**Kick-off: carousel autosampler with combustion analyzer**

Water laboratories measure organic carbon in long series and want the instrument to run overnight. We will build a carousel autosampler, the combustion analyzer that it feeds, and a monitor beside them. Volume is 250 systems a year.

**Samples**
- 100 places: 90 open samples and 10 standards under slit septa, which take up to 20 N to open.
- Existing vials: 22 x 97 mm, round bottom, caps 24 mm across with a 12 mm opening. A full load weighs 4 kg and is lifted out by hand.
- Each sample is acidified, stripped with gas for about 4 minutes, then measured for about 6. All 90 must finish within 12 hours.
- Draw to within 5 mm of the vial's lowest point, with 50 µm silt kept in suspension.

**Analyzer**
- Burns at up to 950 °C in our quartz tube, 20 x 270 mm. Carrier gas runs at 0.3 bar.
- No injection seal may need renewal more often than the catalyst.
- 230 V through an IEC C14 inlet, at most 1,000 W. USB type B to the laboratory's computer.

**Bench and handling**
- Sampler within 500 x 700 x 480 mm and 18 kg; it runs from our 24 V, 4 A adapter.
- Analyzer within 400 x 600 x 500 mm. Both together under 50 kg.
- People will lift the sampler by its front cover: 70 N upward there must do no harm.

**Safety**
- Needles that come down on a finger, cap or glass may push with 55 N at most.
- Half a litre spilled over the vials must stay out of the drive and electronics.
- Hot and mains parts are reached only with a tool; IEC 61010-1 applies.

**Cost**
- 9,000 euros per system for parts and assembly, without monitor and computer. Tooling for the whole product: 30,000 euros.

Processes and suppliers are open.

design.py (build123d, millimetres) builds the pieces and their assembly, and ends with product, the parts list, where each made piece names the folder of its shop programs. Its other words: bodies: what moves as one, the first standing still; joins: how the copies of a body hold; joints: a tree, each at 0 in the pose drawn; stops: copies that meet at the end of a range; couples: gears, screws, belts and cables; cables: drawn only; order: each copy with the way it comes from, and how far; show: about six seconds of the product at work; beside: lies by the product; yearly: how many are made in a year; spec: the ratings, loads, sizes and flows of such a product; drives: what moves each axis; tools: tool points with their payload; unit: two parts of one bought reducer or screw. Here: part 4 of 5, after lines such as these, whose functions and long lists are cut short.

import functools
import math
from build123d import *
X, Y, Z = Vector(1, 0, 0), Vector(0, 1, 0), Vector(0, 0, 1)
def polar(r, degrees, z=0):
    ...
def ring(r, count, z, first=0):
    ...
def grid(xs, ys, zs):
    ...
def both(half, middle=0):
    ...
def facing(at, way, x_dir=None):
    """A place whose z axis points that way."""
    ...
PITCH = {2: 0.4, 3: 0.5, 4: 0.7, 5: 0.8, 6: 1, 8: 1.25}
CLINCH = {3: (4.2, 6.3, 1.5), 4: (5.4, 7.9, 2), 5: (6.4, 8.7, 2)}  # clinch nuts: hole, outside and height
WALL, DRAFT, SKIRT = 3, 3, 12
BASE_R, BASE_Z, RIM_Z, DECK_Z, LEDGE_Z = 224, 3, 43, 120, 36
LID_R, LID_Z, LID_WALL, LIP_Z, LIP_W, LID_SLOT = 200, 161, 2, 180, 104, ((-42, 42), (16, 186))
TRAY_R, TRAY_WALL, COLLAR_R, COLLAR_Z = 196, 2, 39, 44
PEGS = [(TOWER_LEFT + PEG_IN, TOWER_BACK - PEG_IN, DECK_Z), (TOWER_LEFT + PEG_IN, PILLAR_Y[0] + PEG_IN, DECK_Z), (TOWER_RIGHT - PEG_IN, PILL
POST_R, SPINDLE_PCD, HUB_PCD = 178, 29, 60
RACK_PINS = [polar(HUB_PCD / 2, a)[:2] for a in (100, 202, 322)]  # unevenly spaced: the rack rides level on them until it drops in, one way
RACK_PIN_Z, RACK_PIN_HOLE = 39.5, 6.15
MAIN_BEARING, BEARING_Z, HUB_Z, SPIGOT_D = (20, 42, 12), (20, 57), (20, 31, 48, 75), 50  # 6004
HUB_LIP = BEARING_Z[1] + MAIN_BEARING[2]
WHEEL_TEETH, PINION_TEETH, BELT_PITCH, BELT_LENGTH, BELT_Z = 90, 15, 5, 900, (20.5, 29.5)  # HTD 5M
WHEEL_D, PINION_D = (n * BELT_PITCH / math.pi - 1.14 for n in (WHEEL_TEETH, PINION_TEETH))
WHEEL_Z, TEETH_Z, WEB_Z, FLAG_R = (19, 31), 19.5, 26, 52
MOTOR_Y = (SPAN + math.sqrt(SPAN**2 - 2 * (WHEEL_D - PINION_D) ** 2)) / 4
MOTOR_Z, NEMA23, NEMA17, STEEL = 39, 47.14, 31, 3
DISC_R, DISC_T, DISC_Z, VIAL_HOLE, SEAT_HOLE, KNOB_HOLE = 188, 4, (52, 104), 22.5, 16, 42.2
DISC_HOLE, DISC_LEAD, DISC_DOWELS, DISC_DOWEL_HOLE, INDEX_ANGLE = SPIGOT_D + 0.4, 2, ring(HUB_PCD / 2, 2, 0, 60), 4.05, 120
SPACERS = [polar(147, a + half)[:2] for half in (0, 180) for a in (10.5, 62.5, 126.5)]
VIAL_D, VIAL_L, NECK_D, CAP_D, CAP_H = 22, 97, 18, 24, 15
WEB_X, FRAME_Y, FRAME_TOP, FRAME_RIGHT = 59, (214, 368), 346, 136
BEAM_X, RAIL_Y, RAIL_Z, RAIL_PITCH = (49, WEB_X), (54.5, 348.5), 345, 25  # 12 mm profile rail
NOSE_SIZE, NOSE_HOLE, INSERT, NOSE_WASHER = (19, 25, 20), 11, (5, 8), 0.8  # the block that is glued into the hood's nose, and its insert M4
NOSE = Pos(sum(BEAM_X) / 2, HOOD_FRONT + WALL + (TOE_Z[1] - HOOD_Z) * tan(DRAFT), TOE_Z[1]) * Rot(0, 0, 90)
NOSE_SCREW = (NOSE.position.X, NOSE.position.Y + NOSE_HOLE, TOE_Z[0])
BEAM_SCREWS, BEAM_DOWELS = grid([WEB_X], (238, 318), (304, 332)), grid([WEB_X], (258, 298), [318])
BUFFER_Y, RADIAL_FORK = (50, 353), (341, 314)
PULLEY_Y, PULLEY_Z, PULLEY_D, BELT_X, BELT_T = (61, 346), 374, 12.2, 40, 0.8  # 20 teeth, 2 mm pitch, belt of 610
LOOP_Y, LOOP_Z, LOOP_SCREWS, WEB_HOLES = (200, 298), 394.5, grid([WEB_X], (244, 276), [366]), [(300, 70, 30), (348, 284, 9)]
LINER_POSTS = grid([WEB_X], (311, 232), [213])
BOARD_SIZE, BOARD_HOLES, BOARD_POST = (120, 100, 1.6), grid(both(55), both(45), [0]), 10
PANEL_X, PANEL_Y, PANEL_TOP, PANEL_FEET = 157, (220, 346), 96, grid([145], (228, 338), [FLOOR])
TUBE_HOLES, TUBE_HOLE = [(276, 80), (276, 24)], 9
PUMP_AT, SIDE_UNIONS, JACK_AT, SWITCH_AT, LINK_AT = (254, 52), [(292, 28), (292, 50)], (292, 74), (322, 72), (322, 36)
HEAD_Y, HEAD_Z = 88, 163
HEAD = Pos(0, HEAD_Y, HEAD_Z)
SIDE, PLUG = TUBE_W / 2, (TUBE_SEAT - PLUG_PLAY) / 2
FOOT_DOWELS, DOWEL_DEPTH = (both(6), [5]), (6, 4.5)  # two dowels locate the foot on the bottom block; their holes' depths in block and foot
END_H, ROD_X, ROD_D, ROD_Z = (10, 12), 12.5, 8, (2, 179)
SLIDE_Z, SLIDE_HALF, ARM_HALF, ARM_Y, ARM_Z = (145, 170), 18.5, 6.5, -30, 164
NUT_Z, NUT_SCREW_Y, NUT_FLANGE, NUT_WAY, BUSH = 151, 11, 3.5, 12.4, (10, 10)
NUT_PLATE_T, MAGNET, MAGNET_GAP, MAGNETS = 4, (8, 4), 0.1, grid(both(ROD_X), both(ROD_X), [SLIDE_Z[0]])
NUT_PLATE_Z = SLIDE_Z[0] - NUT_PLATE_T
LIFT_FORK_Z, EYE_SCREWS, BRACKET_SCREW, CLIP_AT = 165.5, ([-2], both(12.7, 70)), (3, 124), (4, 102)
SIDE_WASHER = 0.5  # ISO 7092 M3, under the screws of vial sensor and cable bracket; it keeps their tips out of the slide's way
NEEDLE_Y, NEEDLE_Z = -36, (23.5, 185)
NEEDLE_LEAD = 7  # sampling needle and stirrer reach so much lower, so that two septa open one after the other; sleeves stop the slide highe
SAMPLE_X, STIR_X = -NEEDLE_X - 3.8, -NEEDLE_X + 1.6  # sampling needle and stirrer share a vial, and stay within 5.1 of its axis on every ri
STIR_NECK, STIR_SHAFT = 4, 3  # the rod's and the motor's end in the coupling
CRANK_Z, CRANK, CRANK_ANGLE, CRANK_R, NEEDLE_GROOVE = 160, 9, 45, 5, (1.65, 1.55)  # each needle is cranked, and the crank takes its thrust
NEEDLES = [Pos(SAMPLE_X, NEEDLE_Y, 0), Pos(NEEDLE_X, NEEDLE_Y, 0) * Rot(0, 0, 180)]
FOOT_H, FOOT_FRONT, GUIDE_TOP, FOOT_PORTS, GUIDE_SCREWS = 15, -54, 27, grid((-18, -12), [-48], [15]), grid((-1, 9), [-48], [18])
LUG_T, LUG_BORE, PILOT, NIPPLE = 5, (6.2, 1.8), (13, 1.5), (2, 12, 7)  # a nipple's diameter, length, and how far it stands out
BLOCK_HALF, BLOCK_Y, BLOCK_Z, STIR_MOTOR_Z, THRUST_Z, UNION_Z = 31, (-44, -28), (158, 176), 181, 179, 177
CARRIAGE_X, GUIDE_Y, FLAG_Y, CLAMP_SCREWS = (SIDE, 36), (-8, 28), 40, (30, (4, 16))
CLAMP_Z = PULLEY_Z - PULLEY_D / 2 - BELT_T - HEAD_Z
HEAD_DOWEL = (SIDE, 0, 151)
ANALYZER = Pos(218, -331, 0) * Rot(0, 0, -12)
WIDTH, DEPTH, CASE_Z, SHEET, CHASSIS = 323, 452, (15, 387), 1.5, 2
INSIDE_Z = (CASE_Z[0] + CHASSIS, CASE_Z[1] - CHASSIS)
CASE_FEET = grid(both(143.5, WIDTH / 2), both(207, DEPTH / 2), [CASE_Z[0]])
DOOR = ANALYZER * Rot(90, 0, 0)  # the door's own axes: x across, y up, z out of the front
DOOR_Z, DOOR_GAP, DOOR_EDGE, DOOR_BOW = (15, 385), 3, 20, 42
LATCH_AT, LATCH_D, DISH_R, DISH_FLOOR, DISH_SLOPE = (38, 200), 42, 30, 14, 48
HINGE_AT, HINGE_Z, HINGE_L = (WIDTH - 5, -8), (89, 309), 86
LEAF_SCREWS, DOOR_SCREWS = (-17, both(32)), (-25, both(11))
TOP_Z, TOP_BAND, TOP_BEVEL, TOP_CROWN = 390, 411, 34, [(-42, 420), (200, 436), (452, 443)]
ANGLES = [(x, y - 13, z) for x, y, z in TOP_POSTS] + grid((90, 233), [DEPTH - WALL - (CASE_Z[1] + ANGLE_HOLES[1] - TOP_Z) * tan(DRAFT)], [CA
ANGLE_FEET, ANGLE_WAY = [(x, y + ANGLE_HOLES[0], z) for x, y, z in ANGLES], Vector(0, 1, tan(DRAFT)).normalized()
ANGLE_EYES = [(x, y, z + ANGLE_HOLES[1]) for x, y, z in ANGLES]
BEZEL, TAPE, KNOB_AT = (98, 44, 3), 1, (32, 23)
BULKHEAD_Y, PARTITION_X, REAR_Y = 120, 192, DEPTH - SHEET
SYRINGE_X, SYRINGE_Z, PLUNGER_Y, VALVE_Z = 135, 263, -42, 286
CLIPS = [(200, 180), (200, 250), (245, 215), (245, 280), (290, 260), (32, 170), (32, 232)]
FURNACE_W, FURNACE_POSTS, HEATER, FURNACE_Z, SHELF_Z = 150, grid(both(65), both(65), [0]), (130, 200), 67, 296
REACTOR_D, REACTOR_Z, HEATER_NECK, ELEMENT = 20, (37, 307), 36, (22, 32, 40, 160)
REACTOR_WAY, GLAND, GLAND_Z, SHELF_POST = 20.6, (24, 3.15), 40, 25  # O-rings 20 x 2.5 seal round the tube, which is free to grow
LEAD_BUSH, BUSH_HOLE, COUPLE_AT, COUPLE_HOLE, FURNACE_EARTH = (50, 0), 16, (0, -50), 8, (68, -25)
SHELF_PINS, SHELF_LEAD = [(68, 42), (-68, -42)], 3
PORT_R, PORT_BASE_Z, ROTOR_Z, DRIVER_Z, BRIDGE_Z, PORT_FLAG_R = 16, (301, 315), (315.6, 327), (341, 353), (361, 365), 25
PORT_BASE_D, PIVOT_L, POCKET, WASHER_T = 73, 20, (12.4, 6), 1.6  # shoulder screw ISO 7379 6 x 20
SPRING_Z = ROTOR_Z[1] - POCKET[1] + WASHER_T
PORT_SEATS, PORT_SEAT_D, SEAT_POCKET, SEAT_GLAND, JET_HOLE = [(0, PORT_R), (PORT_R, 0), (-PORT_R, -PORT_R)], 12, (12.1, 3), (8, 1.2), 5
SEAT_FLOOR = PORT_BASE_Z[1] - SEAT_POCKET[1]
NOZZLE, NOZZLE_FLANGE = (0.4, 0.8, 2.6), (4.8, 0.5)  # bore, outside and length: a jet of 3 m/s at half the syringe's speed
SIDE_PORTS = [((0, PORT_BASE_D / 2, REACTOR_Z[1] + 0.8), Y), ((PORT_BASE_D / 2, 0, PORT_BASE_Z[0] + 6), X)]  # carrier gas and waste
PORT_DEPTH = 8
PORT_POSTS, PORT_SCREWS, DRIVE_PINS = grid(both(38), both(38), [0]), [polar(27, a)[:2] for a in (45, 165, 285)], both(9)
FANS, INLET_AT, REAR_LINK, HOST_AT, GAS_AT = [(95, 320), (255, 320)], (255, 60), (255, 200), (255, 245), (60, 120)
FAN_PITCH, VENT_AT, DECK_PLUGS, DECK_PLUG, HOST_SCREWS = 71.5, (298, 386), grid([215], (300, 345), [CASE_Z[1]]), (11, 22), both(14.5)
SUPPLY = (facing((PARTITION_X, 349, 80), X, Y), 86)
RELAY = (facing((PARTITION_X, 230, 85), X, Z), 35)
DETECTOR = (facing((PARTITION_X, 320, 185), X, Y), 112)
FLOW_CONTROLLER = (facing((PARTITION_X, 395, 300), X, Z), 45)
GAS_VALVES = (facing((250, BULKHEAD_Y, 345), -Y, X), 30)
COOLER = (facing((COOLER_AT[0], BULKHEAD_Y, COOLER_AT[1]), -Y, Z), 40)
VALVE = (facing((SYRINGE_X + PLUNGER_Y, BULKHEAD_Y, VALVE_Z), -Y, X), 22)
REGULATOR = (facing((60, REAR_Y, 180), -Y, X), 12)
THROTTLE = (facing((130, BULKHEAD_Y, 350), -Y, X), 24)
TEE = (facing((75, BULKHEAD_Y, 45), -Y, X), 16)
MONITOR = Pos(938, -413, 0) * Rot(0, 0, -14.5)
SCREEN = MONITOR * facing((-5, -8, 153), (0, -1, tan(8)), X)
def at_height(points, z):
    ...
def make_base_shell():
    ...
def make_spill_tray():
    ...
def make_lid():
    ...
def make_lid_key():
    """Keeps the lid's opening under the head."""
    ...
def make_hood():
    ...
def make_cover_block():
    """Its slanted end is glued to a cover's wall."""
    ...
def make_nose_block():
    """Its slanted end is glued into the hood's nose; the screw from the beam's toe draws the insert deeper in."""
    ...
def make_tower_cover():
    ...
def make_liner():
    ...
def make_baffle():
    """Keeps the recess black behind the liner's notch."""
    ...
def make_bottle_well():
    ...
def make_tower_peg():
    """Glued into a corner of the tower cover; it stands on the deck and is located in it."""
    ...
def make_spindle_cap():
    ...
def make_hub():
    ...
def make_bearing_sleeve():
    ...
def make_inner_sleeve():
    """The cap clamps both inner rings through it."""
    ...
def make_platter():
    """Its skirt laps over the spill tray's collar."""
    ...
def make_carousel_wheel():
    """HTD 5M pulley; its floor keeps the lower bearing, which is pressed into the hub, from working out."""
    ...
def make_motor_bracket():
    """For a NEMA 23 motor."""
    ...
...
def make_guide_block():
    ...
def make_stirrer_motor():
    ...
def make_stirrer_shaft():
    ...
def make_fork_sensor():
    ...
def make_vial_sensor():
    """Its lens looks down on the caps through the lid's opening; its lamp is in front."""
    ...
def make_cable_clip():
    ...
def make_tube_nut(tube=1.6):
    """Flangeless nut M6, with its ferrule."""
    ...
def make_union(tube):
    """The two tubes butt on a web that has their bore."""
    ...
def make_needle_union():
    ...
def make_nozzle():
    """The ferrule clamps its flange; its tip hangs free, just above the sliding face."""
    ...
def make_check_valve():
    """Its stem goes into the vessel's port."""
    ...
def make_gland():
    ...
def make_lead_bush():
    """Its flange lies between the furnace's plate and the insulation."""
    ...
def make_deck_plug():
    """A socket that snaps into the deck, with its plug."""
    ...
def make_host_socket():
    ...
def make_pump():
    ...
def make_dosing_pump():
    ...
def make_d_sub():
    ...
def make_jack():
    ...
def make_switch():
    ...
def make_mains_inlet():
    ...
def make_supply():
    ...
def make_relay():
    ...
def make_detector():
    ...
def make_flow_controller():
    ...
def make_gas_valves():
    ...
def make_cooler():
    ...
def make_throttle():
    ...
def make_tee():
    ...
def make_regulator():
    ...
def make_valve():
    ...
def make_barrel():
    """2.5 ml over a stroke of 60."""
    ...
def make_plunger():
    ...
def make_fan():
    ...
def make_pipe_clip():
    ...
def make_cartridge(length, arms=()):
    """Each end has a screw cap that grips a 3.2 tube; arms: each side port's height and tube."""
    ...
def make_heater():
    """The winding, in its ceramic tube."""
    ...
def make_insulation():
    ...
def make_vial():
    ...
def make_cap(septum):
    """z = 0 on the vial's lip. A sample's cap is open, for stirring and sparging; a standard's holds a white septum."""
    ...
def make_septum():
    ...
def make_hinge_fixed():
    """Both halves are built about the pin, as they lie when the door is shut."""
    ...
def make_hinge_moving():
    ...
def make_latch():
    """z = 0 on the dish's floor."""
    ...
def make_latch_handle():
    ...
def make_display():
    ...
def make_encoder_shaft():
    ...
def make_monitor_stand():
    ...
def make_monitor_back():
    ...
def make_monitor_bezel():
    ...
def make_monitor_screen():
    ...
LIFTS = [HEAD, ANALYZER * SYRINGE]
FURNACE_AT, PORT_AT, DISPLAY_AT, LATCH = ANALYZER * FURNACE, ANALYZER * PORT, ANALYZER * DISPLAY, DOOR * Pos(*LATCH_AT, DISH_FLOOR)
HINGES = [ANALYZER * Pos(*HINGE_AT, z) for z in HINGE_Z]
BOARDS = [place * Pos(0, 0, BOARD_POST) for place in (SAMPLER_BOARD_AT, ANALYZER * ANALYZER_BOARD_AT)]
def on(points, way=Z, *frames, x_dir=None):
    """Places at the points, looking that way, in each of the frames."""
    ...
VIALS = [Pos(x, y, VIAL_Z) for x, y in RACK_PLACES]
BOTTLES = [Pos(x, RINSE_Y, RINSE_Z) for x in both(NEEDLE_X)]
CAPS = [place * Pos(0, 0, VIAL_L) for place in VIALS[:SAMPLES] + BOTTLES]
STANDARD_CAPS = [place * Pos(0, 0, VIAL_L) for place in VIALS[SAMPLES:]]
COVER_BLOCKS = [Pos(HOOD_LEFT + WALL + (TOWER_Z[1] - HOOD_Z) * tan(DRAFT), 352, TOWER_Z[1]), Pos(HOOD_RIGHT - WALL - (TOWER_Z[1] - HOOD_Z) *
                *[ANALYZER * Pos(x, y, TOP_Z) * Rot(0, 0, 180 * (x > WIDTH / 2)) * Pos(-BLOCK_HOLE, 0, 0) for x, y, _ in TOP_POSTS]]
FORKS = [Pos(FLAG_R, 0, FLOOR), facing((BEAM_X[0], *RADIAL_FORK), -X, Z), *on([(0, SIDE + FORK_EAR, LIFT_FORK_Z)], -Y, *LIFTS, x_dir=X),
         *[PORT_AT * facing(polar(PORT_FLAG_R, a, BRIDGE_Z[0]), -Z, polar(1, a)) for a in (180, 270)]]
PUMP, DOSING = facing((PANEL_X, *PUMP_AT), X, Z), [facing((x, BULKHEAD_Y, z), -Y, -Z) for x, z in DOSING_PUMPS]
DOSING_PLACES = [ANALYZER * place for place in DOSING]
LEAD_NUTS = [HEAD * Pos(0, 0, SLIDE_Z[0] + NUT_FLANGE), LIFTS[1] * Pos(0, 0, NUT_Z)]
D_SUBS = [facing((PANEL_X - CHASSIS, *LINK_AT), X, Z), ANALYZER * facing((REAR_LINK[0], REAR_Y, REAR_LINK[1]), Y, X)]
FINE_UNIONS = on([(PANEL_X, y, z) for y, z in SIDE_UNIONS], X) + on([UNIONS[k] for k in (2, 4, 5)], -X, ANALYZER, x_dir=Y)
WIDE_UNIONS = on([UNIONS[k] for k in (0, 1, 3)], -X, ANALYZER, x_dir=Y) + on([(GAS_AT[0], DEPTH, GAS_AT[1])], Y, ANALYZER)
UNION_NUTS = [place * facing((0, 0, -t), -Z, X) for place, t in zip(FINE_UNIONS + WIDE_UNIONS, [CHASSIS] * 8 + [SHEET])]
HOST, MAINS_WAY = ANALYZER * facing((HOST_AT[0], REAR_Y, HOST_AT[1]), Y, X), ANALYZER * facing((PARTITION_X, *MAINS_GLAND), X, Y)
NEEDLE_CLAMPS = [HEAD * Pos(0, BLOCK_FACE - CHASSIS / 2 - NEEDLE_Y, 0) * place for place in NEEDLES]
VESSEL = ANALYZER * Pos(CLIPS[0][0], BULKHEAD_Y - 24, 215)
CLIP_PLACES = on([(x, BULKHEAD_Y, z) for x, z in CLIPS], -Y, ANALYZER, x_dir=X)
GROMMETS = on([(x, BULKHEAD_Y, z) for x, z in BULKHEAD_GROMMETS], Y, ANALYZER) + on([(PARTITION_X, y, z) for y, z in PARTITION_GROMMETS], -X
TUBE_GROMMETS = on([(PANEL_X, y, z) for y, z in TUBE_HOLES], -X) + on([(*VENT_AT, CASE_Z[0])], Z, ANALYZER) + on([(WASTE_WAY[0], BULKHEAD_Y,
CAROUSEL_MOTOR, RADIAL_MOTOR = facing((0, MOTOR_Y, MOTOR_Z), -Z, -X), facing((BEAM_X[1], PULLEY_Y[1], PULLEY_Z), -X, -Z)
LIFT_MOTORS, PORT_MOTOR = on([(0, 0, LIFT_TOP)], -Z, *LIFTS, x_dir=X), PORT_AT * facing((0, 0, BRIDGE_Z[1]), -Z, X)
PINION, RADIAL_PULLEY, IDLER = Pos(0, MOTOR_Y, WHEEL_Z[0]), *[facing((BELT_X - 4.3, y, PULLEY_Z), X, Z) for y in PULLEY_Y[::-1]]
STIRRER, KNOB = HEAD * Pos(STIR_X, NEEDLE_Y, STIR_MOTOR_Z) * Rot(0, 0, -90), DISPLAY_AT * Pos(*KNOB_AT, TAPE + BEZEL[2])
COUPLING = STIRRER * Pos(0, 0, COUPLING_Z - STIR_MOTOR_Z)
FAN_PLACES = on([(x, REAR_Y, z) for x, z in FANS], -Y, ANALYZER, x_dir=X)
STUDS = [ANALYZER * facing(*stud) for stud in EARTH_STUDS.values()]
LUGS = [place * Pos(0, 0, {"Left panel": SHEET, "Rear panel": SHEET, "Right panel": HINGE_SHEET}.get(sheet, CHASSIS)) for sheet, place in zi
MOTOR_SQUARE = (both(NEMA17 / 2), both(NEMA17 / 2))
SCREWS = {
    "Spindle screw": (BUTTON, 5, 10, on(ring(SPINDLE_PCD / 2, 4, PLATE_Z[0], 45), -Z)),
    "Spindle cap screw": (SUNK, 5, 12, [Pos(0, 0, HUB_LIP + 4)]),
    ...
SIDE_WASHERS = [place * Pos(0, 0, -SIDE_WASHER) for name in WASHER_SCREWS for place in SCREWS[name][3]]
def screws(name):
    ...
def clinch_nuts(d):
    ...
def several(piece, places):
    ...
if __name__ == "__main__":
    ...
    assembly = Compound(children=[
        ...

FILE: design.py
        *several(make_ring(20, 27, 12), on(grid([0], [0], BEARING_Z))),  # Main bearing inner
        *several(make_ring(27.1, 42, 12, 0.3), on(grid([0], [0], BEARING_Z))),  # Main bearing outer
        Pos(0, 0, BEARING_Z[0] + MAIN_BEARING[2]) * make_bearing_sleeve(),  # Bearing sleeve-1
        Pos(0, 0, BEARING_Z[0] + MAIN_BEARING[2]) * make_inner_sleeve(),  # Inner sleeve-1
        Pos(0, 0, HUB_LIP) * make_spindle_cap(),  # Spindle cap-1
        Pos(0, 0, 0) * make_hub(),  # Hub-1
        Pos(0, 0, 0) * make_carousel_wheel(),  # Carousel wheel-1
        Pos(polar(FLAG_R, 30, 18)) * make_ring(0, 3, 12, 0.3),  # Carousel flag-1
        *several(make_ring(0, 6, 16, 0.6), on(at_height(RACK_PINS, RACK_PIN_Z))),  # Drive pin
        Pos(0, 0, 0) * make_platter(),  # Platter-1
        Pos(0, MOTOR_Y, 0) * make_motor_bracket(),  # Motor bracket-1
        CAROUSEL_MOTOR * make_nema23(),  # Carousel motor-1
        CAROUSEL_MOTOR * make_nema23_rotor(),  # Carousel rotor-1
        PINION * make_pinion(),  # Pinion-1
        Pos(0, 0, BELT_Z[0]) * make_belt(WHEEL_D, PINION_D, MOTOR_Y, 1.7, BELT_Z[1] - BELT_Z[0]),  # Carousel belt-1
        *several(make_fork_sensor(), FORKS),  # Fork sensor
        Pos(0, 0, 0) * make_tower_frame(),  # Tower frame-1
        *several(make_spacer(3, BOARD_POST, 6), on(at_height(BOARD_HOLES, -BOARD_POST), Z, *BOARDS)),  # Board post
        *several(make_board(), BOARDS),  # Board
        Pos(0, 0, 0) * make_socket_panel(),  # Socket panel-1
        PUMP * make_pump(),  # Pump-1
        *several(make_dosing_pump(), DOSING_PLACES),  # Dosing pump
        *several(make_d_sub(), D_SUBS),  # Link socket
        HOST * make_host_socket(),  # Host socket-1
        *several(make_union(1.6), FINE_UNIONS),  # Fine union
        *several(make_union(3.2), WIDE_UNIONS),  # Union
        *several(make_nut(8, 13, 4), UNION_NUTS),  # Union nut
        facing((PANEL_X, *JACK_AT), X) * make_jack(),  # Supply socket-1
        facing((PANEL_X - CHASSIS, *JACK_AT), -X) * make_nut(8, 13, 4),  # Supply socket nut-1
        facing((PANEL_X, *SWITCH_AT), X, Z) * make_switch(),  # Switch-1
        Pos(0, 0, 0) * make_base_shell(),  # Base shell-1
        Pos(0, 0, 0) * make_spill_tray(),  # Spill tray-1
        *several(make_ring(4, 8, 1), on(ring(POST_R, 6, LEDGE_Z + TRAY_WALL))),  # Tray seal

        Pos(0, -LID_R, LEDGE_Z) * make_lid_key(),  # Lid key-1
        *several(make_bottle_well(), on(at_height([tuple(b.position) for b in BOTTLES], 0))),  # Bottle well
        *several(make_spacer(4, 10, 6), on(LINER_POSTS, -X) + on(ANGLE_EYES[:2], ANGLE_WAY, ANALYZER, x_dir=X)),  # Short post
        Pos(0, 0, 0) * make_liner(),  # Liner-1
        Pos(0, 0, DISC_Z[0]) * make_lower_disc(),  # Lower disc-1
        Pos(0, 0, DISC_Z[1]) * make_upper_disc(),  # Upper disc-1
        Pos(0, 0, 0) * make_rack_boss(),  # Rack boss-1
        *several(make_ring(0, 4, 12, 0.4), on(at_height(DISC_DOWELS, DISC_Z[0] + 0.5) + at_height(DISC_DOWELS, DISC_Z[1] + DISC_T - 12.5))),  # Rack dowel
        *several(make_rack_spacer(), on(at_height(SPACERS, BOSS_Z))),  # Rack spacer
        *several(make_vial(), VIALS + BOTTLES),  # Vial
        *several(make_cap(False), CAPS),  # Cap
        *several(make_cap(True), STANDARD_CAPS),  # Standard cap
        *several(make_septum(), STANDARD_CAPS),  # Septum
        Pos(0, 0, 0) * make_lid(),  # Lid-1
        Pos(0, 0, 0) * make_beam(),  # Beam-1
        *several(make_ring(0, 4, 12, 0.4), on([(x - 9, y, z) for x, y, z in BEAM_DOWELS], X)),  # Beam dowel
        facing((BEAM_X[0], RAIL_Y[0], RAIL_Z), -X, Z) * make_rail(),  # Rail-1
        *several(make_guide_block(), on(grid([BEAM_X[0]], GUIDE_Y, [RAIL_Z - HEAD_Z]), -X, HEAD, x_dir=Z)),  # Guide block
        *several(make_rubber_foot(8, 10, 3, 6), on(grid([BEAM_X[0]], BUFFER_Y, [RAIL_Z]), X)),  # Buffer
        RADIAL_MOTOR * make_nema17(),  # Radial motor-1
        RADIAL_MOTOR * make_nema17_rotor(),  # Radial rotor-1
        RADIAL_PULLEY * make_radial_pulley(),  # Radial pulley-1
        IDLER * make_idler(),  # Idler-1
        IDLER * make_idler_axle(),  # Idler axle-1
        facing((BEAM_X[1], PULLEY_Y[0], PULLEY_Z), X) * make_nut(5, 8, 4.7),  # Idler nut-1
        facing((BELT_X - 3, PULLEY_Y[0], PULLEY_Z), X, -Z) * make_belt(PULLEY_D, PULLEY_D, PULLEY_Y[1] - PULLEY_Y[0], BELT_T, 6),  # Radial belt-1
        Pos(0, 0, 0) * make_loop_bracket(),  # Loop bracket-1
        HEAD * make_carriage(),  # Carriage-1
        HEAD * facing((BELT_X - 14, FLAG_Y, RADIAL_FORK[1] - HEAD_Z), X) * make_ring(0, 3, 16, 0.3),  # Radial flag-1
        HEAD * facing(HEAD_DOWEL, X) * Pos(0, 0, -2.5) * make_ring(0, 4, 12, 0.4),  # Head dowel-1
        HEAD * Pos(0, 0, CLAMP_Z) * make_belt_clamp(),  # Belt clamp-1
        *several(make_lift_tube(), LIFTS),  # Lift tube
        *several(make_bottom_block(), LIFTS),  # Bottom block
        *several(make_top_block(), LIFTS),  # Top block
        *several(make_ring(5, 6.9, 5), on([(0, 0, 5)], Z, *LIFTS)),  # Screw bearing inner
        *several(make_ring(7, 11, 5, 0.3), on([(0, 0, 5)], Z, *LIFTS)),  # Screw bearing outer
        *several(make_ring(0, ROD_D, ROD_Z[1] - ROD_Z[0], 0.5), on(grid(both(ROD_X), [0], [ROD_Z[0]]), Z, *LIFTS)),  # Guide rod
        *several(make_slide(), LIFTS),  # Slide
        *several(make_ring(ROD_D + 0.04, BUSH[0] + 0.04, BUSH[1], 0.3), on(grid(both(ROD_X), [0], (SLIDE_Z[0], SLIDE_Z[1] - BUSH[1])), Z, *LIFTS)),  # Bush
        *several(make_nema17(8), LIFT_MOTORS),  # Lift motor
        *several(make_lead_screw(), LIFT_MOTORS),  # Lead screw
        *several(make_lead_nut(), LEAD_NUTS),  # Lead nut
        HEAD * Pos(0, 0, NUT_PLATE_Z) * make_nut_plate(),  # Nut plate-1
        *several(make_ring(ROD_D + 0.04, BUSH[0] + 0.04, NUT_PLATE_T, 0.3), on(grid(both(ROD_X), [0], [NUT_PLATE_Z]), Z, HEAD)),  # Plate bush
        *several(make_ring(0, *MAGNET, 0.2), on(at_height(MAGNETS, SLIDE_Z[0] + MAGNET_GAP), Z, HEAD)),  # Magnet
        *several(make_ring(ROD_D + 0.04, 12, NEEDLE_LEAD, 0.3), on(grid(both(ROD_X), [0], [END_H[0]]), Z, HEAD)),  # Slide stop
        *several(make_ring(0, 3, 12, 0.3), on(grid(FOOT_DOWELS[0], [DOWEL_DEPTH[0] - PLUG], FOOT_DOWELS[1]), -Y, HEAD)),  # Foot dowel
        HEAD * make_foot(),  # Head foot-1
        *several(make_ring(1.4, *NIPPLE[:2]), on(at_height(FOOT_PORTS, FOOT_H + NIPPLE[2]), -Z, HEAD)),  # Wash nipple
        HEAD * make_needle_guide(),  # Needle guide-1
        HEAD * make_needle_block(),  # Needle block-1
        HEAD * NEEDLES[0] * make_needle(NEEDLE_Z[0] - NEEDLE_LEAD),  # Sampling needle-1
        HEAD * NEEDLES[1] * make_needle(NEEDLE_Z[0]),  # Sparging needle-1
        *several(make_needle_clamp(), NEEDLE_CLAMPS),  # Needle clamp
        *several(make_needle_union(), [HEAD * place * Pos(-CRANK, 0, UNION_Z) for place in NEEDLES]),  # Needle union
        STIRRER * make_stirrer_motor(),  # Stirrer motor-1
        STIRRER * make_stirrer_shaft(),  # Stirrer shaft-1
        COUPLING * make_stirrer_coupling(),  # Stirrer coupling-1
        HEAD * Pos(STIR_X, NEEDLE_Y, 0) * make_stirring_rod(),  # Stirring rod-1
        COUPLING * Pos(0, 0, COUPLING_L) * make_ring(STIR_SHAFT + 0.1, 7, THRUST_WASHER),  # Thrust washer-1
        HEAD * make_vial_sensor(),  # Vial sensor-1
        HEAD * facing((-SIDE, *CLIP_AT), -X, Y) * make_cable_clip(),  # Cable clip-1
        HEAD * make_cable_bracket(),  # Cable bracket-1
        *several(make_ring(3.2, 6, SIDE_WASHER), SIDE_WASHERS),  # Side washer
        Pos(0, 0, 0) * make_tower_cover(),  # Tower cover-1
        *several(make_tower_peg(), on(PEGS)),  # Tower peg
        Pos(0, 0, 0) * make_baffle(),  # Baffle-1
        Pos(0, 0, 0) * make_hood(),  # Hood-1
        *several(make_cover_block(), COVER_BLOCKS),  # Cover block
        NOSE * make_nose_block(),  # Nose block-1
        NOSE * Pos(NOSE_HOLE, 0, NOSE_SIZE[2]) * make_insert(),  # Nose insert-1
        facing(NOSE_SCREW, -Z) * make_ring(4.3, 9, NOSE_WASHER),  # Nose washer-1
        ANALYZER * make_floor(),  # Floor-1
        *several(make_rubber_foot(28, CASE_Z[0], 5, 6), on(CASE_FEET, Z, ANALYZER)),  # Analyzer foot
        ANALYZER * make_fitting_plate(),  # Fitting plate-1
        FURNACE_AT * make_reactor_socket(),  # Reactor socket-1
        FURNACE_AT * facing((0, -20, 28), -Y) * make_tube_nut(tube=3.2),  # Outlet nut-1
        FURNACE_AT * Pos(*LEAD_BUSH, FURNACE_Z + CHASSIS) * make_lead_bush(),  # Lead bush-1
        *several(make_spacer(5, FURNACE_Z - INSIDE_Z[0], 8), on(at_height(FURNACE_POSTS, FURNACE_Z), -Z, FURNACE_AT)),  # Furnace leg
        *several(make_furnace_plate(), [FURNACE_AT * Pos(0, 0, z) for z in (FURNACE_Z, FURNACE_Z + CHASSIS + HEATER[1])]),  # Furnace plate
        *several(make_tie_post(), on(at_height(FURNACE_POSTS, FURNACE_Z + CHASSIS), Z, FURNACE_AT)),  # Tie post
        FURNACE_AT * Pos(0, 0, FURNACE_Z + CHASSIS) * make_heater(),  # Heater-1
        FURNACE_AT * Pos(0, 0, FURNACE_Z + CHASSIS) * make_insulation(),  # Insulation-1
        FURNACE_AT * Pos(0, 0, FURNACE_Z + CHASSIS) * make_furnace_shell(),  # Furnace shell-1
        *several(make_spacer(5, SHELF_POST, 8), on(at_height(FURNACE_POSTS, SHELF_Z - SHELF_POST), Z, FURNACE_AT)),  # Shelf post
        FURNACE_AT * Pos(0, 0, REACTOR_Z[0]) * make_ring(16, REACTOR_D, REACTOR_Z[1] - REACTOR_Z[0], 0.8),  # Reactor-1
        *several(make_o_ring(REACTOR_D, 2.5), on(grid([0], [0], [z + GLAND[1] / 2 for z in (GLAND_Z, PORT_BASE_Z[0])]), Z, FURNACE_AT)),  # Reactor seal
        FURNACE_AT * Pos(0, 0, REACTOR_Z[0] - 1.5) * make_ring(12, REACTOR_D, 1.5),  # Reactor washer-1
        PORT_AT * make_port_shelf(),  # Port shelf-1
        PORT_AT * make_port_base(),  # Port base-1
        *several(make_ring(0, 5, 50, 0.5), on(at_height(SHELF_PINS, PORT_BASE_Z[0]), -Z, FURNACE_AT)),  # Shelf pin
        PORT_AT * facing(*SIDE_PORTS[0]) * make_tube_nut(),  # Gas nut-1
        PORT_AT * facing(*SIDE_PORTS[1]) * make_tube_nut(tube=3.2),  # Waste nut-1
        *several(make_o_ring(9, 1.5), on(at_height(PORT_SEATS, SEAT_FLOOR + SEAT_GLAND[1] / 2), Z, PORT_AT)),  # Port seal
        *several(make_port_seat(), on(at_height(PORT_SEATS, SEAT_FLOOR), Z, PORT_AT)),  # Port seat
        PORT_AT * Pos(PORT_R, 0, ROTOR_Z[1] - PORT_DEPTH) * make_nozzle(),  # Nozzle-1
        PORT_AT * Pos(PORT_R, 0, ROTOR_Z[1] + NOZZLE_FLANGE[1]) * make_tube_nut(),  # Tube nut-1
        PORT_AT * Pos(0, 0, PORT_BASE_Z[1]) * make_shoulder_screw(),  # Port pivot-1
        PORT_AT * make_port_rotor(),  # Port rotor-1
        PORT_AT * Pos(0, 0, SPRING_Z - WASHER_T) * make_ring(6.4, 12, WASHER_T),  # Port washer-1
        PORT_AT * Pos(0, 0, SPRING_Z) * make_port_spring(),  # Port spring-1
        PORT_AT * Pos(-PORT_FLAG_R, 0, ROTOR_Z[1] + 27) * make_flag_rod(),  # Port flag-1
        PORT_AT * Pos(-PORT_FLAG_R, 0, ROTOR_Z[1]) * make_nut(3, 5.5, 2.4),  # Flag nut-1
        PORT_AT * make_port_driver(),  # Port driver-1
        *several(make_ring(0, 3, 30, 0.3), on(grid([0], DRIVE_PINS, [ROTOR_Z[1] - 7]), Z, PORT_AT)),  # Driver pin
        *several(make_spacer(5, BRIDGE_Z[0] - PORT_BASE_Z[0], 5), on(at_height(PORT_POSTS, PORT_BASE_Z[0]), Z, PORT_AT)),  # Bridge post
        PORT_AT * make_port_bridge(),  # Port bridge-1
        PORT_MOTOR * make_nema17(5, 48),  # Port motor-1
        PORT_MOTOR * make_nema17_rotor(5, 48),  # Port shaft-1
        ANALYZER * make_bulkhead(),  # Bulkhead-1
        *several(make_grommet(20, 15, CHASSIS), GROMMETS),  # Grommet
        *several(make_grommet(TUBE_HOLE, 6, CHASSIS), TUBE_GROMMETS),  # Tube grommet
        facing((WEB_X, *WEB_HOLES[1][:2]), X) * make_grommet(WEB_HOLES[1][2], 6, STEEL),  # Frame grommet-1
        ANALYZER * VALVE[0] * make_valve(),  # Selector valve-1
        ANALYZER * Pos(SYRINGE_X + PLUNGER_Y, BULKHEAD_Y - SIDE, VALVE_Z - 16) * make_barrel(),  # Syringe barrel-1
        LIFTS[1] * facing((0, PLUNGER_Y, ARM_Z - 14), -Z) * make_plunger(),  # Syringe plunger-1
        LIFTS[1] * make_plunger_holder(),  # Plunger holder-1
        *several(make_pipe_clip(), CLIP_PLACES),  # Pipe clip
        VESSEL * make_cartridge(120, ((-48, 1.6), (48, 3.2))),  # Acid reactor-1
        VESSEL * Pos(0, 0, -72) * make_check_valve(),  # Check valve-1
        ANALYZER * Pos(CLIPS[5][0], BULKHEAD_Y - 24, 200) * make_cartridge(110),  # Trap-1
        ANALYZER * Pos(CLIPS[2][0], BULKHEAD_Y - 24, 247) * make_cartridge(110),  # Scrubber-1
        ANALYZER * Pos(CLIPS[4][0], BULKHEAD_Y - 24, CLIPS[4][1]) * make_cartridge(50),  # Filter-1
        ANALYZER * COOLER[0] * make_cooler(),  # Cooler-1
        ANALYZER * GAS_VALVES[0] * make_gas_valves(),  # Gas valves-1
        ANALYZER * THROTTLE[0] * make_throttle(),  # Sparge throttle-1
        ANALYZER * TEE[0] * make_tee(),  # Acid tee-1
        ANALYZER * make_partition(),  # Partition-1
        MAINS_WAY * make_gland(),  # Mains gland-1
        MAINS_WAY * Pos(0, 0, -CHASSIS - 5) * make_nut(16, 19, 5),  # Gland nut-1
        ANALYZER * SUPPLY[0] * make_supply(),  # Power supply-1
        ANALYZER * RELAY[0] * make_relay(),  # Heater relay-1
        ANALYZER * DETECTOR[0] * make_detector(),  # Detector-1
        ANALYZER * FLOW_CONTROLLER[0] * make_flow_controller(),  # Flow controller-1
        ANALYZER * make_deck(),  # Deck-1
        *several(make_deck_plug(), on(DECK_PLUGS, Z, ANALYZER, x_dir=X)),  # Deck plug
        *several(make_cover_angle(), on(ANGLES, Z, ANALYZER, x_dir=X)),  # Cover angle
        ANALYZER * make_rear_panel(),  # Rear panel-1
        *several(make_fan(), FAN_PLACES),  # Fan
        ANALYZER * facing((INLET_AT[0], DEPTH, INLET_AT[1]), Y, X) * make_mains_inlet(),  # Mains inlet-1
        ANALYZER * REGULATOR[0] * make_regulator(),  # Regulator-1
        *several(make_ring(0, 4, 10), STUDS),  # Earth stud
        *several(make_ring(4.3, 9, 0.8), LUGS),  # Earth lug
        *[place * Pos(0, 0, 0.8) * make_nut(4, 7, 3.2) for place in LUGS],  # Earth nut
        ANALYZER * make_left_panel(),  # Left panel-1
        ANALYZER * make_right_panel(),  # Right panel-1
        DOOR * Pos(1, DOOR_Z[0] + 2, 0) * make_strip(366, 8, 1.5 * DOOR_GAP),  # Door strip-1
        *several(make_strip(448, 8, TOP_Z - CASE_Z[1]), [ANALYZER * Pos(x, 2, CASE_Z[1]) for x in (0.5, WIDTH - 8.5)]),  # Cover strip
        DOOR * make_door(),  # Door-1
        *several(make_hinge_block(), [DOOR * Pos(0, z, 0) for z in HINGE_Z]),  # Hinge block
        *several(make_hinge_fixed(), HINGES),  # Fixed leaf
        *several(make_hinge_moving(), HINGES),  # Moving leaf
        LATCH * make_latch(),  # Latch-1
        LATCH * make_latch_handle(),  # Latch handle-1
        LATCH * Pos(0, 0, -WALL - 6) * make_ring(LATCH_D, 52, 6),  # Latch nut-1
        LATCH * Pos(0, 0, -17.5) * make_latch_tongue(),  # Latch tongue-1
        ANALYZER * make_top_cover(),  # Top cover-1
        DISPLAY_AT * make_bezel_tape(),  # Bezel tape-1
        DISPLAY_AT * Pos(0, 0, TAPE) * make_display_bezel(),  # Display bezel-1
        DISPLAY_AT * Pos(0, 0, TAPE + BEZEL[2]) * make_display(),  # Display-1
        KNOB * make_encoder_shaft(),  # Encoder shaft-1
        KNOB * Pos(0, 0, 3.2) * make_knob(),  # Knob-1
        MONITOR * make_monitor_stand(),  # Monitor stand-1
        SCREEN * make_monitor_back(),  # Monitor back-1
        SCREEN * make_monitor_bezel(),  # Monitor bezel-1
        SCREEN * make_monitor_screen(),  # Monitor screen-1
        *clinch_nuts(3),  # M3 clinch nut
        *clinch_nuts(4),  # M4 clinch nut
        *clinch_nuts(5),  # M5 clinch nut
        *screws("Spindle screw"),  # Spindle screw
        *screws("Spindle cap screw"),  # Spindle cap screw
        *screws("Wheel screw"),  # Wheel screw
        *screws("Platter screw"),  # Platter screw
        *screws("Lower boss screw"),  # Lower boss screw
        *screws("Upper boss screw"),  # Upper boss screw
        *screws("Lower spacer screw"),  # Lower spacer screw
        *screws("Upper spacer screw"),  # Upper spacer screw
        *screws("Fork screw"),  # Fork screw
        *screws("Port fork screw"),  # Port fork screw
        *screws("Lift fork screw"),  # Lift fork screw
        *screws("Pinion screw"),  # Pinion screw
        *screws("Carousel motor screw"),  # Carousel motor screw
        *screws("Bracket screw"),  # Bracket screw
        *screws("Frame screw"),  # Frame screw
        *screws("Board screw"),  # Board screw
        *screws("Panel screw"),  # Panel screw
        *screws("Pump screw"),  # Pump screw
        *screws("Socket screw"),  # Socket screw
        *screws("Tray screw"),  # Tray screw
        *screws("Liner screw"),  # Liner screw
        *screws("Rail screw"),  # Rail screw
        *screws("Carriage screw"),  # Carriage screw
        *screws("Pulley screw"),  # Pulley screw
        *screws("Radial motor screw"),  # Radial motor screw
        *screws("Idler screw"),  # Idler screw
        *screws("Clamp screw"),  # Clamp screw
        *screws("Loop bracket screw"),  # Loop bracket screw
        *screws("Beam screw"),  # Beam screw
        *screws("Lift motor screw"),  # Lift motor screw
        *screws("Nut screw"),  # Nut screw
        *screws("Nut plate screw"),  # Nut plate screw
        *screws("Tube screw"),  # Tube screw
        *screws("Foot screw"),  # Foot screw
        *screws("Wash plug"),  # Wash plug
        *screws("Guide screw"),  # Guide screw
        *screws("Needle block screw"),  # Needle block screw
        *screws("Needle screw"),  # Needle screw
        *screws("Stirrer screw"),  # Stirrer screw
        *screws("Coupling screw"),  # Coupling screw
        *screws("Vial sensor screw"),  # Vial sensor screw
        *screws("Cable bracket screw"),  # Cable bracket screw
        *screws("Head screw"),  # Head screw
        *screws("Tower cover screw"),  # Tower cover screw
        *screws("Hood screw"),  # Hood screw
        *screws("Nose screw"),  # Nose screw
        *screws("Fitting plate screw"),  # Fitting plate screw
        *screws("Reactor socket screw"),  # Reactor socket screw
        *screws("Leg screw"),  # Leg screw
        *screws("Shelf screw"),  # Shelf screw
        *screws("Port base screw"),  # Port base screw
        *screws("Port motor screw"),  # Port motor screw
        *screws("Driver screw"),  # Driver screw
        *screws("Bridge screw"),  # Bridge screw
        *screws("Syringe drive screw"),  # Syringe drive screw
        *screws("Syringe tube screw"),  # Syringe tube screw
        *screws("Holder screw"),  # Holder screw
        *screws("Clip screw"),  # Clip screw
        *screws("Wet part screw"),  # Wet part screw
        *screws("Electrics screw"),  # Electrics screw
        *screws("Regulator screw"),  # Regulator screw
        *screws("Fan screw"),  # Fan screw
        *screws("Floor screw"),  # Floor screw
        *screws("Deck screw"),  # Deck screw
        *screws("Cover angle screw"),  # Cover angle screw
        *screws("Top cover screw"),  # Top cover screw
        *screws("Rear screw"),  # Rear screw
        *screws("Left screw"),  # Left screw
        *screws("Right screw"),  # Right screw
        *screws("Door screw"),  # Door screw
        *screws("Hinge screw"),  # Hinge screw
        *screws("Tongue screw"),  # Tongue screw
        *screws("Knob screw"),  # Knob screw
    ])


# ================================================================ product
GREY, BLACK = "#c9cfd8 plastic", "black paint"
ALUMINIUM, STEEL_SHEET, STAINLESS, ACETAL = "aluminium 6061-T6", "steel DC01", "stainless steel 303", "acetal (POM)"
MADE = {
    "Base shell": ("ABS", GREY), "Hood": ("ABS", GREY), "Tower cover": ("ABS", GREY), "Door": ("ABS", GREY), "Top cover": ("ABS", GREY),
    "Spill tray": ("PVC", "#5c676d plastic"), "Lid": ("acrylic", "clear"), "Lid key": ("ABS", GREY), "Cover block": ("ABS", GREY), "Hinge block": ("ABS", GREY),
    "Display bezel": ("ABS", GREY), "Bottle well": ("ABS", GREY), "Tower peg": ("ABS", GREY), "Liner": (STEEL_SHEET, BLACK), "Baffle": ("ABS", "black plastic"),
    "Base plate": ("aluminium 5052-H32", "aluminium"), "Spindle": (STAINLESS, "stainless steel"), "Spindle cap": (ALUMINIUM, "aluminium"), "Hub": (ALUMINIUM, "aluminium"),
    "Bearing sleeve": (ALUMINIUM, "aluminium"), "Inner sleeve": (ALUMINIUM, "aluminium"), "Platter": (ALUMINIUM, "aluminium"), "Carousel wheel": (ALUMINIUM, "aluminium"), "Motor bracket": (STEEL_SHEET, "zinc steel"),
    "Upper disc": ("PVC", "white plastic"), "Lower disc": ("PVC", "white plastic"), "Rack boss": (ACETAL, "#8d9294 plastic"), "Rack spacer": (STAINLESS, "stainless steel"),
    "Tower frame": (STEEL_SHEET, BLACK), "Socket panel": (STEEL_SHEET, BLACK), "Loop bracket": (STEEL_SHEET, "zinc steel"), "Beam": (ALUMINIUM, BLACK), "Carriage": (ALUMINIUM, BLACK), "Belt clamp": (ALUMINIUM, "aluminium"),
    "Lift tube": ("aluminium 6063-T6", BLACK), "Bottom block": (ALUMINIUM, "aluminium"), "Top block": (ALUMINIUM, "aluminium"), "Slide": (ALUMINIUM, "aluminium"),
    "Head foot": ("PVC", "black plastic"), "Needle guide": (ACETAL, "black plastic"), "Needle block": (ALUMINIUM, "blackened aluminium"), "Sampling needle": ("stainless steel 316", "stainless steel"), "Sparging needle": ("stainless steel 316", "stainless steel"),
    "Stirring rod": ("stainless steel 316", "#26282b plastic"), "Needle clamp": ("stainless steel 304", "stainless steel"), "Stirrer coupling": (STAINLESS, "stainless steel"), "Cable bracket": (STEEL_SHEET, "#33383b paint"),
    "Floor": (STEEL_SHEET, BLACK), "Deck": (STEEL_SHEET, BLACK), "Bulkhead": (STEEL_SHEET, BLACK), "Partition": (STEEL_SHEET, "zinc steel"), "Fitting plate": (STEEL_SHEET, BLACK),
    "Left panel": (STEEL_SHEET, "#bcc5ce paint"), "Right panel": (STEEL_SHEET, "#bcc5ce paint"), "Rear panel": (STEEL_SHEET, "#bcc5ce paint"),
    "Latch tongue": ("stainless steel 304", "stainless steel"), "Knob": (ALUMINIUM, "aluminium"), "Furnace plate": ("stainless steel 304", "stainless steel"),
    "Furnace shell": ("stainless steel 304", "stainless steel"), "Tie post": (STAINLESS, "stainless steel"), "Reactor socket": ("stainless steel 316", "stainless steel"),
    "Port shelf": ("aluminium 5052-H32", "aluminium"), "Port base": ("stainless steel 316", "stainless steel"), "Port rotor": ("PTFE", "white plastic"),
    "Port driver": (ALUMINIUM, "aluminium"), "Port spring": ("stainless steel 304", "stainless steel"), "Port bridge": ("aluminium 5052-H32", "aluminium"),
    "Plunger holder": (ALUMINIUM, "aluminium"), "Board": ("FR4", "green plastic"), "Cover angle": (STEEL_SHEET, "zinc steel"),
    "Nose block": ("ABS", GREY), "Nut plate": ("mild steel S235", "zinc steel"), "Port seat": ("stainless steel 316", "stainless steel"),
}


def thread(d, start, end, male=False, pitch=None):
    return {"male": male, "d": d, "pitch": pitch or PITCH[d], "from": start, "to": end}


def threads(d, points, way, depth):
    return [thread(d, p, tuple(Vector(p) + way * depth)) for p in points]


def unit(name, finish, material, grams=None, *listed):
    return {"bought": name, "finish": finish, "material": material, **({"grams": grams} if grams else {}), **({"threads": list(listed)} if listed else {})}


def spacer(d, length, stud):
    return unit(f"hexagon spacer M{d} x {length}, male and female", "zinc steel", "steel", None, thread(d, (0, 0, 0), (0, 0, -stud), True), thread(d, (0, 0, length), (0, 0, max(2, length - 12))))


def stud_foot(name, d, stud):
    return unit(name, "black rubber", "rubber NBR", None, thread(d, (0, 0, 0), (0, 0, stud), True))


MOTOR_THREADS = threads(3, grid(*MOTOR_SQUARE, [0]), -Z, 4.5)
CAROUSEL_DRIVE, RADIAL_DRIVE = "stepper motor NEMA 23, 0.9 N m, 1.2 A, 24 V", "stepper motor NEMA 17, 0.4 N m, 1.2 A, 24 V"
SCREW_DRIVE = "stepper motor NEMA 17, 0.4 N m, 1.2 A, 24 V, with lead screw Tr8 x 4 and preloaded nut"
PORT_DRIVE, STIR_DRIVE = "stepper motor NEMA 17, 0.55 N m, 1.2 A, 24 V", "geared DC motor 12 mm, 24 V 2 W, 2000 rpm, 5 mN m"
GUIDE, IDLER_UNIT, SYRINGE_UNIT = "profile rail MGN12, cut to 294, with two blocks", "toothed idler GT2, 20 teeth, on ball bearings", "glass syringe 2.5 ml, stroke 60"
HINGE_UNIT, LATCH_UNIT, DISPLAY_UNIT, MONITOR_UNIT = "screw-on hinge 86 mm", "flush quarter-turn latch 52 mm with detent", "OLED display 5 V 0.5 W with push-button rotary encoder", "LCD monitor"
FURNACE_UNIT = "ceramic-fibre tube furnace 230 V 800 W, with type K thermocouple and thermal cut-out"
NECK = thread(NECK_D, (0, 0, VIAL_L - 12), (0, 0, VIAL_L), True, 3)
CAP_THREAD = thread(NECK_D, (0, 0, 3 - CAP_H), (0, 0, 0), False, 3)
BOUGHT = {
    "Sampler foot": stud_foot("rubber foot 20 x 6 with stud M5", 5, 5), "Analyzer foot": stud_foot("rubber foot 28 x 15 with stud M5", 5, 6), "Buffer": stud_foot("rubber buffer 8 x 10 with stud M3", 3, 6),
    "Tray post": spacer(4, 22, 5), "Short post": spacer(4, 10, 6), "Board post": spacer(3, 10, 6), "Furnace leg": spacer(5, 50, 8), "Shelf post": spacer(5, SHELF_POST, 8), "Bridge post": spacer(5, 60, 5),

    "Main bearing inner": {"bought": "BEARING 6004"}, "Main bearing outer": {"bought": "BEARING 6004"}, "Screw bearing inner": {"bought": "BEARING 685"}, "Screw bearing outer": {"bought": "BEARING 685"},
    "Carousel flag": {"bought": "ISO2338 3x12"}, "Radial flag": {"bought": "ISO2338 3x16"}, "Port flag": {"bought": "ROD M3x35"}, "Flag nut": {"bought": "ISO4032 M3"}, "Driver pin": {"bought": "ISO2338 3x30"}, "Port washer": {"bought": "ISO7089 M6", "finish": "stainless steel"},
    "Drive pin": {"bought": "ISO2338 6x16"}, "Rack dowel": {"bought": "ISO2338 4x12", "finish": "stainless steel"}, "Shelf pin": {"bought": "ISO2338 5x50"}, "Beam dowel": {"bought": "ISO2338 4x12"}, "Head dowel": {"bought": "ISO2338 4x12"},
    "Foot dowel": {"bought": "ISO2338 3x12", "finish": "stainless steel"}, "Magnet": {"bought": "MAGNET 8x4"}, "Nose insert": {"bought": "INSERT M4x8"}, "Nose washer": {"bought": "ISO7089 M4", "finish": "stainless steel"},
    **{f"M{d} clinch nut": {"bought": f"CLINCH M{d}"} for d in CLINCH}, "Earth stud": {"bought": "STUD M4x10"},
    "Union nut": {"bought": "ISO4035 M8"}, "Supply socket nut": {"bought": "ISO4035 M8x1"}, "Idler nut": {"bought": "ISO4032 M5"}, "Earth nut": {"bought": "ISO4032 M4"},
    "Supply socket": {"bought": "JACK 5.5x2.1", "finish": "black plastic"}, "Switch": {"bought": "SWITCH rocker"}, "Reactor seal": {"bought": "ORING 20x2.5", "material": "rubber FKM"}, "Port seal": {"bought": "ORING 9x1.5", "material": "rubber FKM"},
    "Port pivot": unit("shoulder screw ISO 7379, 6 x 20", "stainless steel", "stainless steel", None, thread(5, (0, 0, 0), (0, 0, -9.5), True)), "Reactor washer": unit("PTFE washer 12 x 20 x 1.5", "white plastic", "PTFE"),
    "Carousel motor": unit(CAROUSEL_DRIVE, BLACK, "steel", 520), "Carousel rotor": unit(CAROUSEL_DRIVE, "steel", "steel", 180),
    "Radial motor": unit(RADIAL_DRIVE, BLACK, "steel", 220, *MOTOR_THREADS), "Radial rotor": unit(RADIAL_DRIVE, "steel", "steel", 60),
    "Lift motor": unit(SCREW_DRIVE, BLACK, "steel", 220, *MOTOR_THREADS), "Lead screw": unit(SCREW_DRIVE, "stainless steel", "stainless steel", 115), "Lead nut": unit(SCREW_DRIVE, "black plastic", ACETAL, 3),
    "Port motor": unit(PORT_DRIVE, BLACK, "steel", 290, *MOTOR_THREADS), "Port shaft": unit(PORT_DRIVE, "steel", "steel", 70),
    "Stirrer motor": unit(STIR_DRIVE, "steel", "steel", 10), "Stirrer shaft": unit(STIR_DRIVE, "steel", "steel", 2),
    "Pinion": unit("timing pulley HTD 5M, 15 teeth", "aluminium", "aluminium", None, thread(3, (8, 0, 15), (3.2, 0, 15))),
    "Radial pulley": unit("timing pulley GT2, 20 teeth", "aluminium", "aluminium", None, thread(3, (7, 0, 12.1), (2.5, 0, 12.1))),
    "Idler": unit(IDLER_UNIT, "aluminium", "aluminium", 4), "Idler axle": unit(IDLER_UNIT, "steel", "steel", 4),
    "Carousel belt": unit("timing belt HTD 900-5M-9", "black rubber", "rubber CR", 32), "Radial belt": unit("timing belt GT2 610 x 6", "black rubber", "rubber CR", 5),
    "Rail": unit(GUIDE, "steel", "steel", 195), "Guide block": unit(GUIDE, "steel", "steel", 34, *threads(3, grid(both(10), both(7.5), [13]), -Z, 3.5)),
    "Guide rod": unit("ground shaft 8 h6 x 177, hardened", "steel", "hardened shaft steel"), "Bush": unit("polymer plain bearing 8 x 10 x 10", "#d9d2a8 plastic", ACETAL),
    "Plate bush": unit("polymer plain bearing 8 x 10 x 4", "#d9d2a8 plastic", ACETAL), "Slide stop": unit("spacer sleeve 8 x 12 x 7", "aluminium", "aluminium"),
    "Fork sensor": unit("fork light barrier 5 V 15 mA", "black plastic", "PC", 3), "Vial sensor": unit("photoelectric sensor 5 V 25 mA", "#3c4043 plastic", "PC", 12),
    "Cable clip": unit("self-adhesive cable clip", "white plastic", "PA6"), "Grommet": unit("rubber grommet 20 x 2", "black rubber", "rubber EPDM"),
    "Wash nipple": unit("hose nipple, capillary tube 2 x 12", "stainless steel", "stainless steel"), "Side washer": unit("small washer 3.2 x 6 x 0.5", "stainless steel", "stainless steel"),
    "Earth lug": unit("serrated ring terminal M4", "zinc steel", "brass"), "Tray seal": unit("sealing washer 4 x 8 x 1", "black rubber", "rubber EPDM"),
    "Tube grommet": unit("rubber grommet 9 x 2", "black rubber", "rubber EPDM"), "Frame grommet": unit("rubber grommet 9 x 3", "black rubber", "rubber EPDM"),
    "Pump": unit("peristaltic pump 24 V 5 W, channels of 25 and 250 ml/min, with barbs for 3.2 x 1.6 mm tube", "black plastic", "PA6", 110), "Link socket": unit("D-sub socket, 9 pins, with M3 inserts", "steel", "steel", 8, *threads(3, grid(both(12.5), [0], [0]), -Z, 4)),
    "Dosing pump": unit("peristaltic pump 24 V 2 W, one channel of 5 ml/min, with barbs for 3.2 x 1.6 mm tube", "black plastic", "PA6", 60),
    "Union": unit("bulkhead union M8 for 3.2 mm tube", "#d8d8d2 plastic", "PP", 3, thread(8, (0, 0, 0), (0, 0, -10), True)),
    "Fine union": unit("bulkhead union M8 for 1.6 mm tube, bore 0.8", "#d8d8d2 plastic", "PEEK", 3, thread(8, (0, 0, 0), (0, 0, -10), True)),
    "Needle union": unit("union for 1.6 mm tube, with two nuts and ferrules, bore 0.8", "#d8d8d2 plastic", "PEEK", 1), "Thrust washer": unit("PTFE washer 3.1 x 7 x 0.5", "white plastic", "PTFE"),
    "Outlet nut": unit("tube nut M6 with ferrule, for 3.2 mm tube", "stainless steel", "stainless steel", 4, thread(6, (0, 0, 1), (0, 0, -6), True)),
    "Nozzle": unit("flanged capillary nozzle, bore 0.4", "stainless steel", "stainless steel"), "Check valve": unit("check valve for 3.2 mm tube, opens at 0.05 bar", "white plastic", "PTFE", 5),
    "Trap": unit("glass back-flow trap 26 x 110, 45 ml, with screw caps for 3.2 mm tube", "clear", "glass", 35), "Acid tee": unit("tee for 3.2 mm tube with a 1.6 mm branch", "white plastic", "PTFE", 9),
    "Sparge throttle": unit("needle-valve gas flow regulator, 0 to 200 ml/min, for 3.2 mm tube", "aluminium", "aluminium", 55),
    "Mains gland": unit("cable gland M16 with insert for three leads", "black plastic", "PA6 V0", 9, thread(16, (0, 0, 0), (0, 0, -8), True, 1.5)),
    "Gland nut": unit("lock nut M16 x 1.5", "black plastic", "PA6 V0", 2, thread(16, (0, 0, 0), (0, 0, 5), False, 1.5)), "Lead bush": unit("steatite lead-through bush 16 mm, two holes", "white paint", "ceramic", 7),
    "Deck plug": unit("keyed snap-in panel connector, 12 poles, 5 A, with latching plug", "black plastic", "PA6 V0", 6),
    "Host socket": unit("USB socket, type B, for panels, with M3 inserts", "black plastic", "PA6", 9, *threads(3, grid(HOST_SCREWS, [0], [0]), -Z, 5)),
    "Tube nut": unit("flangeless tube nut M6 with ferrule, for 1.6 mm tube", "#d8d8d2 plastic", "PEEK", 1, thread(6, (0, 0, 1), (0, 0, -6), True)),
    "Gas nut": unit("flangeless tube nut M6 with ferrule, for 1.6 mm tube", "#d8d8d2 plastic", "PEEK", 1, thread(6, (0, 0, 1), (0, 0, -6), True)),
    "Waste nut": unit("flangeless tube nut M6 with ferrule, for 3.2 mm tube", "#d8d8d2 plastic", "PEEK", 1, thread(6, (0, 0, 1), (0, 0, -6), True)),
    "Vial": unit("screw-neck vial 22 x 97, round bottom", "clear", "glass", 17, NECK), "Septum": unit("cross-slit septum 18 mm, PTFE on silicone", "white plastic", "silicone", 0.5),
    "Cap": unit("open-top screw cap 18 mm", "#0b62b5 plastic", "PP", 2.5, CAP_THREAD), "Standard cap": unit("open-top screw cap 18 mm for a septum", "#0b62b5 plastic", "PP", 2, CAP_THREAD),
    "Heater": unit(FURNACE_UNIT, "white paint", "ceramic", 300), "Insulation": unit(FURNACE_UNIT, "white paint", "ceramic fibre", 1200),
    "Reactor": unit("quartz combustion tube 20 x 270, packed with catalyst", "clear", "glass", 100),
    "Selector valve": unit("rotary selector valve, 6 ports for 1.6 mm tube, with stepper 24 V 0.5 A and optical index sensor 5 V", "white plastic", "PTFE", 220, thread(6, (0, -16, SIDE), (0, -10, SIDE))),
    "Syringe barrel": unit(SYRINGE_UNIT, "clear", "glass", 14, thread(6, (0, 0, 0), (0, 0, 5.5), True)),
    "Syringe plunger": unit(SYRINGE_UNIT, "stainless steel", "stainless steel", 11, thread(3, (0, 0, 0), (0, 0, -5), True)),
    "Pipe clip": unit("pipe clip 26 mm", "black plastic", "PA6"), "Acid reactor": unit("glass sparging vessel 26 x 120 with frit, two side arms and screw caps for 3.2 and 1.6 mm tube", "clear", "glass", 45),
    "Scrubber": unit("halogen scrubber cartridge 26 x 110, copper packing, with screw caps for 3.2 mm tube", "copper", "glass", 90), "Filter": unit("in-line membrane filter 26 x 50 for 3.2 mm tube", "white plastic", "PP", 15),
    "Cooler": unit("thermoelectric gas cooler 24 V 30 W with fan and thermostat, ports for 3.2 mm tube", "aluminium", "aluminium", 510), "Gas valves": unit("block of 2 separate solenoid valves 24 V 2 W, each with an inlet for 3.2 and an outlet for 1.6 mm tube", "#3c4043 plastic", "PA6", 140),
    "Power supply": unit("power supply 230 V to 24 V 150 W", "aluminium", "aluminium", 480), "Heater relay": unit("solid-state relay 230 V 10 A, control 24 V", "black plastic", "PBT-GF30 V0", 110),
    "Detector": unit("infrared carbon dioxide detector 24 V 10 W, ports for 3.2 mm tube", "aluminium", "aluminium", 1100), "Flow controller": unit("mass flow controller 24 V 4 W with pressure sensor, 0 to 5 V, ports for 3.2 mm tube", "#3c4043 plastic", "aluminium", 450),
    "Regulator": unit("miniature gas pressure regulator, two outlets for 3.2 mm tube", "aluminium", "aluminium", 140, *threads(4, grid(both(REGULATOR[1]), [0], [0]), Z, 8)),
    "Fan": unit("fan 80 x 25, 24 V 2 W", "black plastic", "PBT-GF30", 85, *threads(4, grid(both(FAN_PITCH / 2), both(FAN_PITCH / 2), [0]), Z, 25)),
    "Mains inlet": unit("mains inlet IEC C14 with switch and fuse, 250 V 6.3 A", "black plastic", "PA6 V0", 35),
    "Door strip": unit("self-adhesive foam strip 8 x 4.5", "black rubber", "foam"), "Cover strip": unit("self-adhesive foam strip 8 x 3", "black rubber", "foam"),
    "Bezel tape": unit("double-sided foam tape, 1 mm", "#c9cfd8 rubber", "foam"),
    "Fixed leaf": unit(HINGE_UNIT, BLACK, "zinc", None, *threads(4, grid([LEAF_SCREWS[0]], [4], LEAF_SCREWS[1]), Y, 4)), "Moving leaf": unit(HINGE_UNIT, BLACK, "zinc"),
    "Latch": unit(LATCH_UNIT, "#2b2f31 plastic", "PA6-GF30", None, thread(LATCH_D, (0, 0, -2), (0, 0, -13), True, 1.5)),
    "Latch handle": unit(LATCH_UNIT, "#2b2f31 plastic", "PA6-GF30", None, thread(5, (0, 0, -17.4), (0, 0, -8.4))),
    "Latch nut": unit("ring nut M42 x 1.5", "black plastic", "PA6-GF30", None, thread(LATCH_D, (0, 0, 0), (0, 0, 6), False, 1.5)),
    "Display": unit(DISPLAY_UNIT, "black plastic", "PC", 25), "Encoder shaft": unit(DISPLAY_UNIT, "steel", "steel", 2),
    "Monitor stand": unit(MONITOR_UNIT, "#15181d plastic", "ABS", 1200), "Monitor back": unit(MONITOR_UNIT, "#15181d plastic", "ABS", 1100),
    "Monitor bezel": unit(MONITOR_UNIT, "#8e9ca8 plastic", "ABS", 100), "Monitor screen": unit(MONITOR_UNIT, "#e9ebe8 plastic", "glass", 600),
    **{name: {"bought": f"{standard} M{d}x{length}", "finish": "blackened stainless steel" if name == "Wash plug" else "stainless steel"} for name, (standard, d, length, _) in SCREWS.items()},
}


def c(name, *numbers):
    """Copies by their numbers; all of a kind of screw, or else the first, if none is given."""
    return [f"{name}-{n}" for n in numbers or range(1, len(SCREWS[name][3]) + 1 if name in SCREWS else 2)]


def first(count, after=0):
    return range(after + 1, after + count + 1)


def ones(*names):
    return [copy for name in names for copy in c(name)]


def way(frame, v):
    """A direction given in a frame's own axes."""
    return [round(u, 6) for u in (frame * Pos(v)).position - frame.position]


def put(copies, side=Z, travel=150, frame=Location()):
    return {"put": [copies] if isinstance(copies, str) else copies, "from": way(frame, side), "travel": travel}
